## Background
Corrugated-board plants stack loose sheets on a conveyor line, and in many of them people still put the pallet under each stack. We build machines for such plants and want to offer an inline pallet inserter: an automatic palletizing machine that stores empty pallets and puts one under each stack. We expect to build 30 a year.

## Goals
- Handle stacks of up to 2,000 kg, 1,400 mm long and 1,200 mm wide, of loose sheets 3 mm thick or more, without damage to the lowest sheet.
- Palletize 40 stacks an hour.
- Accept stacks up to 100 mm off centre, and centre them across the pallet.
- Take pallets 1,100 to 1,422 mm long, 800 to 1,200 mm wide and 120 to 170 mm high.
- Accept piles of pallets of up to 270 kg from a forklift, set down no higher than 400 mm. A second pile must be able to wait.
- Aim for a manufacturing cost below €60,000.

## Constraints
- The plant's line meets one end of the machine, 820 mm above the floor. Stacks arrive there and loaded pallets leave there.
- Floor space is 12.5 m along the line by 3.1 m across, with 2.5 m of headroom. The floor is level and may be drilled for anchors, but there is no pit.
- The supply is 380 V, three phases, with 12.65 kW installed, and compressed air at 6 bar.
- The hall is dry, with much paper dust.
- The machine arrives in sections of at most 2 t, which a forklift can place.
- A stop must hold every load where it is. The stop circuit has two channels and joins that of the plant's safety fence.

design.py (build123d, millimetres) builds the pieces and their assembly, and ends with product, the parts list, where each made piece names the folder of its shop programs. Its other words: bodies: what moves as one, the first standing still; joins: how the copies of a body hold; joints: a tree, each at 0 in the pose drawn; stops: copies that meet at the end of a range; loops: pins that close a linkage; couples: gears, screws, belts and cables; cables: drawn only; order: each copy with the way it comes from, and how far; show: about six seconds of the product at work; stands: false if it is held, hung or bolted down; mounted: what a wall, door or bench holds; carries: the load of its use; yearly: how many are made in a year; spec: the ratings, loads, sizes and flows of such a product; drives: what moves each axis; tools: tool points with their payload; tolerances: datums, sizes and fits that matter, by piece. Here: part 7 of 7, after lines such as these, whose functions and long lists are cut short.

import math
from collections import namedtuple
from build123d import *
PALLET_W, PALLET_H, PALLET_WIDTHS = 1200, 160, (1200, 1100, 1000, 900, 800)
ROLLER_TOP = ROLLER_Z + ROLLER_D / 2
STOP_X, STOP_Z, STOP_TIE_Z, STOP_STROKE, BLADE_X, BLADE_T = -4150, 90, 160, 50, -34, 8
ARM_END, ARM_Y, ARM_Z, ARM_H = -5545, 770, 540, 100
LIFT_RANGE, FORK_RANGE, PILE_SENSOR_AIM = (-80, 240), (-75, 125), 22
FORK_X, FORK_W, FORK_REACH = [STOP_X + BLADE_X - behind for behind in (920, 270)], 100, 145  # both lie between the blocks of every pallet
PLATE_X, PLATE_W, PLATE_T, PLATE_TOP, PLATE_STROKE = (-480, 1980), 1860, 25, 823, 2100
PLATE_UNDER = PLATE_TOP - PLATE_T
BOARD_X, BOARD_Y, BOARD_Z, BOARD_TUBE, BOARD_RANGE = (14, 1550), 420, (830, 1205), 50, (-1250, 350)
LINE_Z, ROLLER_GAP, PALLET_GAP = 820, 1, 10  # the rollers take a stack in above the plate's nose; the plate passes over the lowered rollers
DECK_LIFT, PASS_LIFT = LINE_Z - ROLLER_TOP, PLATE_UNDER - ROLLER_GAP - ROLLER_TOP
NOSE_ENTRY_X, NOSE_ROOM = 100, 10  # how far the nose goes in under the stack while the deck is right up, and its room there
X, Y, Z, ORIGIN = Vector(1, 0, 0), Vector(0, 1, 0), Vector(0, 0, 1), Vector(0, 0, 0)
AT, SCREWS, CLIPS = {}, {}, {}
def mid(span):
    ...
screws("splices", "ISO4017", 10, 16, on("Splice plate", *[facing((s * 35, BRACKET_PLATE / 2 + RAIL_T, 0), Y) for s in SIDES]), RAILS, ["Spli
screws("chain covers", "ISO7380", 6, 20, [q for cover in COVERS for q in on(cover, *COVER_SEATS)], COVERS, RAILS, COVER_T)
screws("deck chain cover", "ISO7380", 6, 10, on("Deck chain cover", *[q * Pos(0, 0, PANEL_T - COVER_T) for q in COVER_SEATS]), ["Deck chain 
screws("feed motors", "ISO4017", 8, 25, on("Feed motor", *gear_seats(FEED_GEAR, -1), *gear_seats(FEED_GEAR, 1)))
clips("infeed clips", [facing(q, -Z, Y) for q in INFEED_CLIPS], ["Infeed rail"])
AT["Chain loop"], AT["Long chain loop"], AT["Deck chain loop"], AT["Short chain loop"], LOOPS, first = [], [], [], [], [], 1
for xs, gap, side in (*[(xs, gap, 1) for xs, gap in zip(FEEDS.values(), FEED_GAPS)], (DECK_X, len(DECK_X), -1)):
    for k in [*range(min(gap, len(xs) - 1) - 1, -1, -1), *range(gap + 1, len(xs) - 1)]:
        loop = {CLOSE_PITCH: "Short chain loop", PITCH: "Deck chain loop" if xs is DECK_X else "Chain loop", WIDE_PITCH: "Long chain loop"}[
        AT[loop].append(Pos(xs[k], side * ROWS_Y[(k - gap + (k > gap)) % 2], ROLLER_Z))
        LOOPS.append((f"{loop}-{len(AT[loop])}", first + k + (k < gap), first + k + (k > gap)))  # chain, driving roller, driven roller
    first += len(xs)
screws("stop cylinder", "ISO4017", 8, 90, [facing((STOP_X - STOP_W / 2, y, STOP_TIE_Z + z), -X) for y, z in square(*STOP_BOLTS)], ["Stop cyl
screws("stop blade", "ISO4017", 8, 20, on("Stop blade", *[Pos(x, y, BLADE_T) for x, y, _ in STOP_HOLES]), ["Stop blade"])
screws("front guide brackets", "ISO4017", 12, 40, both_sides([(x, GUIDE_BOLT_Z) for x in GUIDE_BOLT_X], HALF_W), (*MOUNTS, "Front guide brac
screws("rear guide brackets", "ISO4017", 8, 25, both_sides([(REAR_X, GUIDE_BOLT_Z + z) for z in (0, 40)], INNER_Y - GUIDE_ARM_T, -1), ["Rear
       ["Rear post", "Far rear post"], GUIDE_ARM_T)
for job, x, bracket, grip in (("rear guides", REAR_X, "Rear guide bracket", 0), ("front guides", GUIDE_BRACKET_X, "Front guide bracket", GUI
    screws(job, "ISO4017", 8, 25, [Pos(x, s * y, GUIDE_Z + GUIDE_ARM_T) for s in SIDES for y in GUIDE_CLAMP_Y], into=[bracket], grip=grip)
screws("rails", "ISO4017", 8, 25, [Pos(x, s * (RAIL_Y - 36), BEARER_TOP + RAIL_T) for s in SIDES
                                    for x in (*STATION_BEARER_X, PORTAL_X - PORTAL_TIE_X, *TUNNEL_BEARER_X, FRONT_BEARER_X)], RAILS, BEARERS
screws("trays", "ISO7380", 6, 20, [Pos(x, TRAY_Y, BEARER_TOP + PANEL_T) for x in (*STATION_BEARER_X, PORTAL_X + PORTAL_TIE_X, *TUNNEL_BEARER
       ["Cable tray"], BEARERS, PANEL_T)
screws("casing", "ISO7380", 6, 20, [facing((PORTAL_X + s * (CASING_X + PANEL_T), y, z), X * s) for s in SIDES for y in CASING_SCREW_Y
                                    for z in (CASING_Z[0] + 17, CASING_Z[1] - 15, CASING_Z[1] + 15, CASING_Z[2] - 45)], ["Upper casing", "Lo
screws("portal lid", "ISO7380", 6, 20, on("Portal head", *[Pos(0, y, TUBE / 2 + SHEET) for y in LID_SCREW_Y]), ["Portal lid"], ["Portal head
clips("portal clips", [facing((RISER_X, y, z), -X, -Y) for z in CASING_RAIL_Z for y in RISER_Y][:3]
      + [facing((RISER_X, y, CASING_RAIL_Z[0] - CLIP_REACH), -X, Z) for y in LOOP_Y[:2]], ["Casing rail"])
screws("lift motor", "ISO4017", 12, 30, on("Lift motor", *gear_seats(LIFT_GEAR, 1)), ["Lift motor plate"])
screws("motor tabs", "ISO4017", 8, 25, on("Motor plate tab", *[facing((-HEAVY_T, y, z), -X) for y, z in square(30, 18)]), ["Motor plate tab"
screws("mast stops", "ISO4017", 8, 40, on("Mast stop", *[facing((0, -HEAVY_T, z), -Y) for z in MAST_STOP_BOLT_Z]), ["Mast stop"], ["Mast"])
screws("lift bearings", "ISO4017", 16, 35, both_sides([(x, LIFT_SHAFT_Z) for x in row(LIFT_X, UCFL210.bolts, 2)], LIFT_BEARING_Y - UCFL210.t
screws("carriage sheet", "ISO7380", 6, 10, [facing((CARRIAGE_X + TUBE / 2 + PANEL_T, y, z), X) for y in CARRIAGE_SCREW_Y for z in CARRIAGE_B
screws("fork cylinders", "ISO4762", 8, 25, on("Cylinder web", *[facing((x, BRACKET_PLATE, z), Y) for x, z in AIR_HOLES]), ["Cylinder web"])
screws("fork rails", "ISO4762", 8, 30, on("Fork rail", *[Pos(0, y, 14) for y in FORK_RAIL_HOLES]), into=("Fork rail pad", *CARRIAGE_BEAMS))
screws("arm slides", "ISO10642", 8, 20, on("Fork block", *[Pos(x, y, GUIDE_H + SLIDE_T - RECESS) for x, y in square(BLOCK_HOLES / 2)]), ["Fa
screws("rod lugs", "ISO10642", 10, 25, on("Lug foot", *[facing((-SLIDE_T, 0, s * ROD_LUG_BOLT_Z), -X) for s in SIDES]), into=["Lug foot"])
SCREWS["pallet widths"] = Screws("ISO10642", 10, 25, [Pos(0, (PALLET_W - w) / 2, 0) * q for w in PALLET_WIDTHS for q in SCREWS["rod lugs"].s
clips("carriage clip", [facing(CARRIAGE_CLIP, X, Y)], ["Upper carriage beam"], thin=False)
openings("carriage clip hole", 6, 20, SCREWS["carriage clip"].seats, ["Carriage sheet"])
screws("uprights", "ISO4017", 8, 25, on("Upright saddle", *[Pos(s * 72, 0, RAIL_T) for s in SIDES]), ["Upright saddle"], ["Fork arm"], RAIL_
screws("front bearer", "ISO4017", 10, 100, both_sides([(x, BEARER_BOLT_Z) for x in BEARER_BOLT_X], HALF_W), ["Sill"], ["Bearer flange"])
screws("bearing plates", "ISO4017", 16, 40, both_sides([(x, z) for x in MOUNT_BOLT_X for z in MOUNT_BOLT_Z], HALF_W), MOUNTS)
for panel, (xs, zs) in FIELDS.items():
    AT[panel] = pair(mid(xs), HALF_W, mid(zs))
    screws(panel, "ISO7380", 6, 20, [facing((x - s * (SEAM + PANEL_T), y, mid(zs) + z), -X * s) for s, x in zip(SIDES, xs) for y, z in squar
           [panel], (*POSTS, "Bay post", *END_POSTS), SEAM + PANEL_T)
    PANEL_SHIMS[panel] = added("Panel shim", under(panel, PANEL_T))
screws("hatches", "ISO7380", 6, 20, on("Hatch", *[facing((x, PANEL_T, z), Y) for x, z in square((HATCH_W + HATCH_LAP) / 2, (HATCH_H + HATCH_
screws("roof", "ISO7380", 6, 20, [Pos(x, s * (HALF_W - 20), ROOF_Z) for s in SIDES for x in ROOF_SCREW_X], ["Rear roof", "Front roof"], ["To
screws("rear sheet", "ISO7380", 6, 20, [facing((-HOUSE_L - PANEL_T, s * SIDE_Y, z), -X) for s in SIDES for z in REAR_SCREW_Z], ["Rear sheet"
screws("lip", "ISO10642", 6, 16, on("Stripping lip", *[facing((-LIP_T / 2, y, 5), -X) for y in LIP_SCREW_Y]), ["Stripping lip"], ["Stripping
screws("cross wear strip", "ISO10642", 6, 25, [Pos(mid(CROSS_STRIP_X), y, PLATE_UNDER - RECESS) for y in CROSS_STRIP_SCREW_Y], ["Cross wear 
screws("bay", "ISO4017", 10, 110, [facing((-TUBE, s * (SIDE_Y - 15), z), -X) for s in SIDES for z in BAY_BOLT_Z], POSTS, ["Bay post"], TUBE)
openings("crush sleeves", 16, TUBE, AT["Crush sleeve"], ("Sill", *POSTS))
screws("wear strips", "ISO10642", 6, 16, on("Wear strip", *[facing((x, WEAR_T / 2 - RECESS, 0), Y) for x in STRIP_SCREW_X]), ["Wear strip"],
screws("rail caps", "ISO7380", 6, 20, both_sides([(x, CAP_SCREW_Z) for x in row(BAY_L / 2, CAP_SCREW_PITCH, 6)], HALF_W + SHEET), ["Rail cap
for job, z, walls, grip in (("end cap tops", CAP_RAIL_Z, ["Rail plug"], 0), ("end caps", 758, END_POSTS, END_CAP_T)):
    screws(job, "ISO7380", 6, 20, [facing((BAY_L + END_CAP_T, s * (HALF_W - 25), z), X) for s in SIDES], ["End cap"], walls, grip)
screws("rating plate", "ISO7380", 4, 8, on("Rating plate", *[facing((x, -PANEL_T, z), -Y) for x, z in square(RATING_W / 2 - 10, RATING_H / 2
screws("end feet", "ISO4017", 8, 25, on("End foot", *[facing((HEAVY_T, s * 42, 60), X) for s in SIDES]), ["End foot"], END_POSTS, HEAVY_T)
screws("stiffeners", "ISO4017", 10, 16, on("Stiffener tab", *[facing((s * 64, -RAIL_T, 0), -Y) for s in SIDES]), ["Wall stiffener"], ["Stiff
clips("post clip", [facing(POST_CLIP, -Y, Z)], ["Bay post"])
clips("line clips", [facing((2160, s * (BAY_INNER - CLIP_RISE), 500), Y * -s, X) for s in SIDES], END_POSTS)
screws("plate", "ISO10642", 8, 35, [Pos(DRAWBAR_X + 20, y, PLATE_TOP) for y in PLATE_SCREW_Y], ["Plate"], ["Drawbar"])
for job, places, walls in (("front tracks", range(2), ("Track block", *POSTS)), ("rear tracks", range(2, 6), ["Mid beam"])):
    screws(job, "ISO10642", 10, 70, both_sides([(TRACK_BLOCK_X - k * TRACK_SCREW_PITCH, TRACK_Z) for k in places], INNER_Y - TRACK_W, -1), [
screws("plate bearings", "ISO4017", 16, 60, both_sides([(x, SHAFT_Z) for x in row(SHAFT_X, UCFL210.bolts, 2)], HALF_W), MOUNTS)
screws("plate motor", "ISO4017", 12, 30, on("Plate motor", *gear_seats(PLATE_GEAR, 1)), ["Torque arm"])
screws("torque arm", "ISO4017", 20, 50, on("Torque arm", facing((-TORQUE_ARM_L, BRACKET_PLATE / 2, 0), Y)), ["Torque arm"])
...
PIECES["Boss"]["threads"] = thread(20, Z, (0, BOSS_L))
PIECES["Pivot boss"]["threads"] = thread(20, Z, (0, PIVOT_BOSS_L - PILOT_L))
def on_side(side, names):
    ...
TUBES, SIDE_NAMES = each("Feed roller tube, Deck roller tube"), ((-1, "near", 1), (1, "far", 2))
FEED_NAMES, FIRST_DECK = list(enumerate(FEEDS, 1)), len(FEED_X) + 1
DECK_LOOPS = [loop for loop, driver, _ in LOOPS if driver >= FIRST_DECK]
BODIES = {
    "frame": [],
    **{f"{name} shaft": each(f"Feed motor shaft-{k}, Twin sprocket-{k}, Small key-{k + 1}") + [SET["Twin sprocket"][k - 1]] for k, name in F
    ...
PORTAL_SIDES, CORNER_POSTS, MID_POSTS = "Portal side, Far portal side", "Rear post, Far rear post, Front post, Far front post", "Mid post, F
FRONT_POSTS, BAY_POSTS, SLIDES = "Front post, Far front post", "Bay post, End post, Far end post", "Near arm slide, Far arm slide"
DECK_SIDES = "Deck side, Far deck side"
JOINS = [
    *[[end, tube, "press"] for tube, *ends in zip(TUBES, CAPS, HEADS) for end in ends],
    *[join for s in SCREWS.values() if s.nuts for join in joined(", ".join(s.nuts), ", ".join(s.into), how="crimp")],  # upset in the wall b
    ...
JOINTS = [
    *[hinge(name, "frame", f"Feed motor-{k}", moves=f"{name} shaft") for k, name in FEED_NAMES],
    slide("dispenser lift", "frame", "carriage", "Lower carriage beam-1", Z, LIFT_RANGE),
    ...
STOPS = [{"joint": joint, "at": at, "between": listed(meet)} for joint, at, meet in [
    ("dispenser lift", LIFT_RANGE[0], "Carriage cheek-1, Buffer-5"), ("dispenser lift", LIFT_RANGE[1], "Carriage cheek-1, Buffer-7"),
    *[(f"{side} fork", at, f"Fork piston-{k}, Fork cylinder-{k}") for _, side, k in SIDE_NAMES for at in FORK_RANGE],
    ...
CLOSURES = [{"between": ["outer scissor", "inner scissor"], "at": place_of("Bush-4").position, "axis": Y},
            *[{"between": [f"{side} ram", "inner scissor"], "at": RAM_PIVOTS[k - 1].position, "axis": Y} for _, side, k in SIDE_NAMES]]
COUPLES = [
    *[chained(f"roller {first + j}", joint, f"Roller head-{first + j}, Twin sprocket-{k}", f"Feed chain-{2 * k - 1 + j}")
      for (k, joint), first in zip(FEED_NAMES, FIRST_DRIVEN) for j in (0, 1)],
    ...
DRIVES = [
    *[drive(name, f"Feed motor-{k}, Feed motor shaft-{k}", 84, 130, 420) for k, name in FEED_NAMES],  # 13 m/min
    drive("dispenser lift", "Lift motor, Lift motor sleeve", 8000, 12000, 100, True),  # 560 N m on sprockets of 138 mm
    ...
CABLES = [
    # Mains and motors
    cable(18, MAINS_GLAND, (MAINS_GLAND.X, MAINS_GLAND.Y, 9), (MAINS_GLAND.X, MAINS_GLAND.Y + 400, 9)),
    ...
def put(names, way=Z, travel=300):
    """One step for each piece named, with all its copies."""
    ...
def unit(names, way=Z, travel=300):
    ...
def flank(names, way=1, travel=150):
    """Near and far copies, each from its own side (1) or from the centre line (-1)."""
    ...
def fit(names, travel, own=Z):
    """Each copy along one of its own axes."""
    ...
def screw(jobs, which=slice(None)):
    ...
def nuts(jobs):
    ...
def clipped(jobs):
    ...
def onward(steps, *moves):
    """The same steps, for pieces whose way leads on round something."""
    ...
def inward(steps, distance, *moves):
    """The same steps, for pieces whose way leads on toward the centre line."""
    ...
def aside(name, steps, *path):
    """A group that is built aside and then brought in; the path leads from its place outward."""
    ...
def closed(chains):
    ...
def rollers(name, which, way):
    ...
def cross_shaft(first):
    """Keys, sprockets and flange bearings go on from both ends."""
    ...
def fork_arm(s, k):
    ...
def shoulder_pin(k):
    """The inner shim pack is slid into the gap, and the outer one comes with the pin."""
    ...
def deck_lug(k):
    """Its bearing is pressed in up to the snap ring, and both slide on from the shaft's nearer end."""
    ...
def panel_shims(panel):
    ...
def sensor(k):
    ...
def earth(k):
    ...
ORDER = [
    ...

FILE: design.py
    # Bay frame and the lift's base
    *aside("bay", [*put(f"Base tie, Base rail, Cylinder tie, Post pad, {BAY_POSTS}, Bay sill, Bay tie, Bay beam, Cap rail, Slideway", Z, 900), *put("Rail plug", X), *flank("Stiffener tab", 1, 200),
                   *put("Base lug, Base rib, Roller pad, Keeper web, Deck rest, Front deck rest"), *fit(each("Sensor bracket")[7:] + ["Sensor tab-3"], 30), *nuts("Bay panel, bay, rail caps, end caps, end feet"),
                   *flank("Wall stiffener", -1), *screw("stiffeners"), *[step for k in (8, 9, 14) for step in sensor(k)],
                   *flank("Bay panel"), *panel_shims("Bay panel"), *inward(screw("Bay panel"), 300), *put("Floor tray, Deck sensor, Stack sensor"), *screw("floor tray, deck sensor, stack sensor"),
                   *clipped("post clip, line clips, hose clip")], X * 300), *inward(screw("bay"), 300),
    # Portal and guard
    *aside("portal", [*put("Portal tie"), *flank(PORTAL_SIDES), *flank("Mast, Bearing pad, Service plate, Take up pad, Sensor bracket-5, Sensor bracket-6, Buffer block-5, Buffer block-6", -1),
                      *put(", ".join(each("Casing rail, Portal head")), Z, 1200), *put("Guard rail, Guard post, Guard slope, Guard top", -Y), *put("Station bearer", Y), *fit("Foot lug", 100, Y),
                      *fit("Levelling foot", 80, -Z), *fit(each("Foot nut")[6:], 50), *fit("Buffer-5, Buffer-6", 20), *inward(sensor(5) + sensor(6), 100),
                      *fit("Emergency stop-2, Emergency stop-3", 60), *inward(fit("Button nut-6, Button nut-7", 45), 100),
                      *onward(clipped("portal clips"), X * -150, Z * 1300),
                      *nuts("casing, portal lid, motor tabs, service gear"), *fit("Air unit, Sensor hub-1", 60), *inward(screw("service gear"), 200),
                      *[step for s, _, k in SIDE_NAMES for step in aside(f"take-up {k}", flank(f"Take up plate-{k}, Boss-{k}", -1), Y * -s * 200)], *inward(screw("take-up"), 200)], X * -300),
    # Scissor lift and deck
    *aside("scissors", [*put("Scissor yoke"), *flank("Inner scissor arm"), *fit("Ram lug", 200), *flank("Pivot boss-1, Pivot boss-2, Bush-1, Bush-2"), *clipped("arm clips"),
                        *aside("outer scissor", [*put("Scissor tie"), *flank("Outer scissor arm, " + ", ".join(each("Bush")[2:]))], Z * 400),
                        *fit("Scissor roller", 50), *fit("Scissor roller nut", 30), *shoulder_pin(1), *shoulder_pin(2)], Z * 900),
    *flank("Roller keeper", -1), *screw("keepers"),
    *[step for k in (1, 2) for step in unit(f"Lift cylinder-{k}, Lift ram-{k}", Z, 900)], *onward(put("Clevis shim", Z, 100), X * -80, Z * 900), *fit("Clevis pin", 95, -Z), *fit("Shim", 20), *fit("Circlip", 20),
    *aside("deck", [*put("Deck beam"), *flank(DECK_SIDES), *put("Deck end beam", -Z), *fit(LUG_SLEEVES, 100), *put("Deck track, Track rib, Deck motor plate"),
                    *flank("Pivot boss-3, Pivot boss-4, Pivot stay", -1),
                    *aside("deck motor", [*unit("Deck motor, Deck motor shaft"), *put("Small key-1"), *put("Small sprocket", Y), *screw("Small sprocket")], Z * -400),
                    *screw("deck motor"), *clipped("deck clips"),
                    *nuts("gate cylinder"), *unit("Stop cylinder-2, Stop piston-2"), *screw("gate cylinder"), *put("Gate angle"), *screw("gate angle"),
                    *aside("countershaft", [*put("Countershaft, Large key-5"), *put("Counter sprocket-1", Y, 900), *[step for k in (2, 1, 3, 4) for step in deck_lug(k)],
                                            *put("Large key-6"), *put("Counter sprocket-2", -Y), *screw("Counter sprocket, Insert ring")], Z * 400),
                    *screw("deck lugs"), *put("Gate"), *screw("gate")], Z * 400, X * 20, Z * 600), *shoulder_pin(3), *shoulder_pin(4),
    *closed(each("Deck motor chain")), *rollers("deck rollers", slice(FIRST_DECK - 1, None), -1), *closed(each("Deck end chain") + DECK_LOOPS),
    {"put": each("Deck chain cover"), "path": [Y * -20, Z * 600]}, *screw("deck chain cover"),
    # Conveyors
    *nuts("rails, trays"), *aside("tunnel", [*put("Rail tie-3, Feed motor plate-5, Feed motor plate-6"), *flank("Near tunnel rail, Far tunnel rail")], Z * 260, X * 3600),
    *aside("station", [*put("Station rail-1"), *put("Rail tie-2, Stop tie, Station rail-2", Y), *put("Feed motor plate-3, Feed motor plate-4")], Z * 50, X * -2700), *onward(screw("rails"), Z * 300),
    *aside("infeed", [*put("Leg tie"), *flank("Leg"), *put("Leg plate", -Z), *put("Infeed rail, Rail tie-1, Feed motor plate-1, Feed motor plate-2"),
                      *clipped("infeed clips"), *fit(each("Foot nut")[:6], 30), *fit("Leg foot", 80, -Z)], Z * 500),
    *onward(flank("Splice plate", -1), Z * 400), *screw("splices"), *nuts("chain covers, stop cylinder, stop valve"),
    *[step for k in (1, 2, 3) for step in aside(f"feed motor {k}", [*unit(f"Feed motor-{k}, Feed motor shaft-{k}"), *put(f"Small key-{k + 1}"), *put(f"Twin sprocket-{k}", Y),
                                                                 *screw("Twin sprocket", slice(k - 1, k))], Z * 400)], *screw("feed motors"),
    *unit("Stop cylinder-1, Stop piston-1"), *screw("stop cylinder"), *put("Stop blade"), *screw("stop blade"), *put("Valve bank-2"), *screw("stop valve"),
    *rollers("feed rollers", slice(FIRST_DECK - 1), 1), *closed(each("Feed chain") + [loop for loop, *_ in LOOPS if loop not in DECK_LOOPS]),
    *put("Tunnel chain cover", Y, 80), *aside("station cover", put("Station chain cover, Sensor bracket-7, Sensor tab-1"), Y * 80),
    *aside("infeed cover", put("Infeed chain cover, Sensor tab-2"), Y * 80),
    *screw("chain covers"), *put("Cable tray", Z, 100), *screw("trays"), *sensor(7), *sensor(12), *sensor(13),
    *flank("Front guide bracket, Rear guide bracket", -1, 300), *screw("front guide brackets, rear guide brackets"), *fit(each("Bracket nut")[:4], 100),
    *flank("Photocell bracket", -1, 300), *screw("photocell brackets"), *inward(fit(each("Bracket nut")[4:], 100), 300, X * -1000),
    *fit(each("Photocell")[3:5], 60), *fit(each("Sensor nut")[9:11], 50), *nuts("front guides"),
    *[step for s, _, k in SIDE_NAMES for step in aside(f"guide {k}", put(f"Pallet guide-{k}, Guide arm-{k}, Guide arm-{k + 2}"), Y * -s * 320)], *screw("front guides, rear guides"),
    # Dispenser: the carriage is lowered onto its masts, and the shaft after it
    *aside("carriage", [*put("Lower carriage beam, Cylinder web, Upper carriage beam"), *flank("Carriage cheek"), *put("Fork rail pad, Fork rail", -X), *screw("fork rails"), *flank("Fork block", -1, 600),
                        *[step for s, _, k in SIDE_NAMES for step in unit(f"Fork cylinder-{k}, Fork piston-{k}", Y * -s, 200)], *screw("fork cylinders"),
                        *put("Valve bank-1"), *screw("fork valves"), *fit("Mast roller shim, Anchor packer-3, Anchor packer-4", 40), *fit("Mast roller", 50), *fit("Mast roller nut", 30),
                        *fit("Chain anchor-3, Chain anchor-4", 40), *screw("lift anchors"),
                        *put("Carriage sheet", X), *screw("carriage sheet"), *clipped("carriage clip"), *fit("Pile sensor", 60), *screw("pile sensor")], Z * 1700),
    *inward(flank("Mast stop", -1) + screw("mast stops") + fit("Buffer-7, Buffer-8", 20), 100),
    *[step for s, _, k in SIDE_NAMES for step in fork_arm(s, k)], *screw("arm slides, rod lugs"), *fit("Rod nut", 230), *nuts("uprights"),
    *aside("uprights", [*put("Upright saddle, Upright, Upright flare, Upright cap")], Z * 200), *screw("uprights"),
    *[step for s, _, k in SIDE_NAMES for step in unit(f"Large idler-{k}, Large idler hub-{k}", Y * -s, 100)], *screw("idlers"),
    *aside("lift shaft", [*put("Lift shaft"), *fit("Motor key-2", 30), *unit("Lift motor, Lift motor sleeve", Y, 700),
                          *aside("lift motor plate", put("Lift motor plate, Motor plate tab"), Y * -1700), *screw("Lift motor sleeve, lift motor"), *cross_shaft(3)], Z * 900),
    *screw("lift bearings, motor tabs"),
    # Plate drive and hood
    *aside("plate shaft", [*put("Plate shaft"), *cross_shaft(1)], Z * 230, Y * 2400), *screw("plate bearings"), *onward(fit("Bearing nut", 25), Z * 250),
    *closed(each("Plate chain, Lift chain")), *onward(fit("Plate link pin", 75), X * -250), *onward(fit("Plate link pin nut", 12), Z * 3, X * -250),
    *fit("Lift link pin", 75), *onward(fit("Lift link pin nut", 12), X * 100),
    *put("Wear strip", Z, 20), *screw("wear strips"), *aside("plate", put("Plate, Plate nose", X), X * 2900), *screw("plate"),
    *flank("Front panel"), *panel_shims("Front panel"), *inward(fit(SCREWS["Front panel"].copies, 100), 72, Z * 600),
    *aside("hood", [*put("Hood floor, Hood post, Door post"), *put("Hood front", X), *put("Hood back", -X), *put("Hood top"), *nuts("door"), *earth(2)], Y * 600),
    *onward(screw("hood", slice(2)), Y * 50, X * 60), *onward(screw("hood", slice(2, None)), Y * 50, X * -60), *fit("Motor key-1", 30),
    *aside("plate motor", [*unit("Plate motor, Plate motor sleeve"), *put("Torque arm", -Y), *screw("plate motor")], Y * 600), *screw("torque arm, Plate motor sleeve"),
    # Board
    *aside("board rails", [*put("Board rail"), *unit("Board block", Y, 700)], Z * 49, X * 700),
    *fit(on_side(-1, screwed("board rails")), 80),
    *[step | {"aside": {copy: Y * -700 for copy in each("Board block")}} for step in fit(on_side(1, screwed("board rails")), 80)],
    *onward(put("Board carriage", Z, 12), X * 700), *screw("board carriage"),
    *onward(fit("Buffer-9", 90) + fit("Buffer-10", 30), Z * 50),
    *aside("board", [*put("Board root"), *put("Board tube, Board end", X), *put("Board neck", -X), *put("Board skin", -Y), *put("Far board skin", Y),
                     *put("Chain clamp"), *screw("chain clamp")], X * 700), *put("Dowel", Z, 60), *screw("board neck"),
    *unit("Small bearing, Small bearing ring", -X, 100), *screw("board bearing"), *put("Board shaft", X, 800), *put("Small key-5, Small key-6", Z, 15),
    *unit("Board motor, Board motor sleeve", -X, 150), *screw("board motor, Board motor sleeve"), *put("Board sprocket-1", X, 100), *screw("Board sprocket, Small bearing ring"),
    *aside("board idler", [*put("Idler bracket"), *put("Idler washer-1", X), *screw("small idler"), *put("Idler spacer", -X), *unit("Small idler, Small idler hub", -X),
                           *put("Idler washer-2", -X), *screw("idler jack")], X * 150),
    *screw("idler bracket, cheek jack"), *put("Idler washer-3", -X, 50), *fit("Idler nut", 50), *closed(each("Board chain")), *closed(each("Board chain link")),
    # Controls, covers and touch panel
    *put("Rail cap", X, 2400), *screw("rail caps"), *aside("end caps", put("End cap, Far end cap, Line sensor plate"), X * 300), *put("End foot", X), *put("Rating plate", -Y), *screw("end cap tops, end caps, end feet, rating plate"),
    *fit("Line sensor", 60), *screw("line sensors"),
    *aside("cabinet", [*put("Cabinet"), *put("Cable entry", Y), *put("Filter fan-2, Isolator, Fence socket", -X), *screw("cabinet fittings"),
                       *fit(each("Fitting nut")[2:6] + each("Button nut")[8:], 130), *earth(4)], Y * 700), *onward(screw("cabinet foot, cabinet top"), Y * 300),
    *aside("controls", [*put(", ".join(["Gear plate", *CONTROL_GEAR]), Y), *screw("control gear")], Y * 700), *onward(screw("gear plate"), Y * 300),
    *put("Emergency stop-4", -X), *onward(fit("Button nut-8", 45), Y * 300),
    *aside("cabinet door", [*put("Cabinet door, Outlet filter", Y), *screw("outlet filter"), *fit(each("Fitting nut")[6:], 70)], Y * 500),
    *put("Power pack", Y, 500), *screw("power pack"), *put("Filter fan-1", -X, 50), *screw("hood fan"), *fit(each("Fitting nut")[:2], 70),
    *aside("door", [*put("Hood door"), *earth(3)], Y * 300), *screw("door"), *put("Hatch", Y), *screw("hatches"),
    *put("Rear sheet", -X), *screw("rear sheet"), *put("Rear roof, Front roof, Eye bolt"), *screw("roof"),
    *put("Panel box"), *onward(screw("panel box") + put("Grommet", Z, 100), Y * 100),
    *fit("Green button, Emergency stop-1, Red button, Signal tower", 60), *onward(fit(each("Button nut")[:5], 45), Y * 100),
    *unit("Touch panel, Screen", -Y), *onward(screw("touch panel"), Y * 100), *aside("panel lid", [*put("Panel lid"), *nuts("panel lid")], Y * 300), *screw("panel lid"),
    *put("Lower casing, Upper casing", Z, 1200), *screw("casing"), *put("Portal lid"), *screw("portal lid"),
]

product = {
    "name": "Inline pallet inserter for corrugated board stacks",
    "yearly": 30,
    "pieces": PIECES,
    "bodies": BODIES,
    "joins": JOINS,
    "joints": JOINTS,
    "stops": STOPS,
    "loops": CLOSURES,
    "couples": COUPLES,
    "drives": DRIVES,
    "tolerances": {"together": [["Board carriage", "Board neck"]]},
    # The cycle: a fresh pile stops at the blade, and the arms close on it once to centre it. Pile sensor and lift encoder bring the forks to the second pallet.
    # The lowest pallet waits in the tunnel. With the plate withdrawn and the deck right up, level with the line, the rollers draw a stack in over the bay's open end,
    # until its edge reaches the stack sensor's beam; they stop it on a ramp, just short of the stripping face, where it overhangs the rearmost roller.
    # On its way in, the line sensors find how far it is off centre. If the board waits on the wrong side, rollers and line halt the stack until the board has crossed.
    # The nose goes in under that overhang, clear of the lowest sheet, and waits behind the roller.
    # The deck sinks until its rollers lie just below the plate, which sets the stack's edge down on the wedge; the deck sensor ends this move.
    # The gate rises, the rollers' brake opens, and the plate runs out: it takes the stack along to the gate, and goes on in under it. The gate drops and the deck sinks.
    # The PLC lets the rollers rise above the plate's underside only while the plate is withdrawn, and lets the nose pass its waiting place only while they lie below it.
    # The plate now carries the stack (44 MPa under 2 t), and takes it back to the stripping face (8 mm of sag under it, none at the lip), where the board pushes it to the centre.
    # The pallet runs on until its tail clears the deck's first beam. As the deck rises, the pallet's top breaks the second beam, and the deck sensor ends the lift
    # just below the plate; the pressure switch ends it sooner if the pallet meets anything. Just before, the rollers back the pallet against the shoes.
    # The plate withdraws and the face strips the stack onto the pallet. The deck rises to the line again and rolls the load out.
    # The plant's fence closes on the housing, with the touch panel outside.
    "stands": False,
    "mounted": each("Base rail, Foot pad, Levelling foot, Leg foot"),  # anchored to the floor, as the two end feet are
    "tools": [{"on": "Plate-1", "at": [710, 0, PLATE_TOP], "payload_kg": 2000},
              {"on": "Deck side-1", "at": [710, 0, ROLLER_TOP], "payload_kg": 2000},
              *[{"on": f"Fork arm-{k}", "at": [mid(FORK_X), s * (ARM_Y - 100), ARM_Z - ARM_H / 2], "payload_kg": 135} for s, _, k in SIDE_NAMES]],

    # 380 V, three phases and earth, 30 A: mains lead > isolator > 32 A breaker > contactors 1 and 2 in series > a branch breaker for each inverter (10 A, the plate's 16 A),
    # and motor protector (set to 4.9 A) > contactor 3 > power pack. The PLC commands each inverter by field bus, and switches the coil of contactor 3.
    # Inverters (5.6 A, the plate's 9.5 A), each by one plugged lead of 4 x 1.5 mm2 with a brake pair: 1 infeed, 2 station, 3 tunnel (2 A each),
    # 4 dispenser lift and brake (3.6 A), 5 board and brake (2.7 A), 6 deck rollers and brake (3.6 A), 7 plate and brake (8.5 A).
    # 24 V, 10 A, always on: 4 A breaker > power supply > PLC, safety relay, and terminal strip 1 > touch panel, sensor hubs, pressure switch, both fans,
    # and the encoders of dispenser lift, board and plate, which reach the PLC's counters. Buttons and signal tower hang on the touch panel's inputs and outputs.
    # Safe 24 V, 3 A: safety relay > terminal strip 2 > dump valve, the coils of the three valve banks (by the hubs), and the lowering valve (by a relay contact of the PLC).
    # Hub 1 (portal): two lift switches, the photocells at blade, portal and infeed's end, and the dispenser's two valve banks with pile sensor and reed switches.
    # Hub 2 (housing): two plate switches, two board switches, the tunnel's light barrier, the bay's three photocells, the deck sensor, the stack sensor, the two line sensors and the gate's valve bank.
    # Stop circuit, two channels: four stop buttons in series (touch panel, both portal sides, cabinet), and at the fence socket the gate switches, light curtains and
    # stop buttons of the plant's fence; with that socket open nothing starts. The relay drops contactors 1 and 2, each inverter's safe torque off and the safe 24 V:
    # the motors lose power, brakes and holding valve close, the deck stands, and the air is dumped from forks, blade and gate.
    # The forks' rod locks clamp as the air goes. Without current the fork valves feed the rod side, so that returning air presses the forks in.
    # Earth: the strips' bar has a wire to the studs of cabinet and frame, on to hood and door, and a core in each motor lead to conveyors, portal and deck.
    "cables": CABLES,
    "order": ORDER,
    "show": [{"move": {"near fork": FORK_RANGE[0], "far fork": FORK_RANGE[0], "pile stop": STOP_STROKE, "board": BOARD_RANGE[1]}, "seconds": 0.6},
             {"move": {"infeed": 540, "station": 540, "dispenser lift": 120, "plate": -600}, "seconds": 1.2},
             {"move": {"near fork": FORK_RANGE[1], "far fork": FORK_RANGE[1], "pile stop": 0, "board": -500}, "seconds": 1},
             {"move": {"dispenser lift": LIFT_RANGE[1], "board": BOARD_RANGE[1]}, "seconds": 1},
             {"move": {"station": 1080, "tunnel": 540, "deck rollers": 390}, "seconds": 1.2},
             {"move": {"deck lift": PLATE_UNDER - PALLET_GAP - PALLET_H - ROLLER_TOP, "dispenser lift": -40}, "seconds": 1},
             {"move": {"plate": -PLATE_STROKE, "near fork": 0, "far fork": 0}, "seconds": 1.4},
             {"move": {"deck lift": DECK_LIFT, "dispenser lift": 0}, "seconds": 0.7},
             {"move": {"deck rollers": 750}, "seconds": 0.7},
             {"move": {"deck rollers": 390}, "seconds": 0.7},
             {"move": {"plate": NOSE_ENTRY_X - PLATE_X[1]}, "seconds": 0.4},
             {"move": {"deck lift": PASS_LIFT, "gate": STOP_STROKE}, "seconds": 0.4},
             {"move": {"plate": 0}, "seconds": 1.6},
             {"move": {"gate": 0, "deck lift": 0, "board": 0}, "seconds": 1.2}],
    "carries": [{"on": each("Deck roller tube")[:14], "newtons": 20000}, {"on": each("Fork"), "newtons": 2700}],
    "spec": {"grams": 4000000,
             "size": [11040, 2770, 2250], "volts": 380, "watts": 12650,
             "loads": [{"on": "Plate-1", "newtons": 20000, "way": -Z}, {"on": "Stripping face-1", "newtons": 6900, "way": -X},
                       {"on": "Board skin-1", "newtons": 6900, "way": Y}, {"on": "Gate-1", "newtons": 6900, "way": X}]},
}
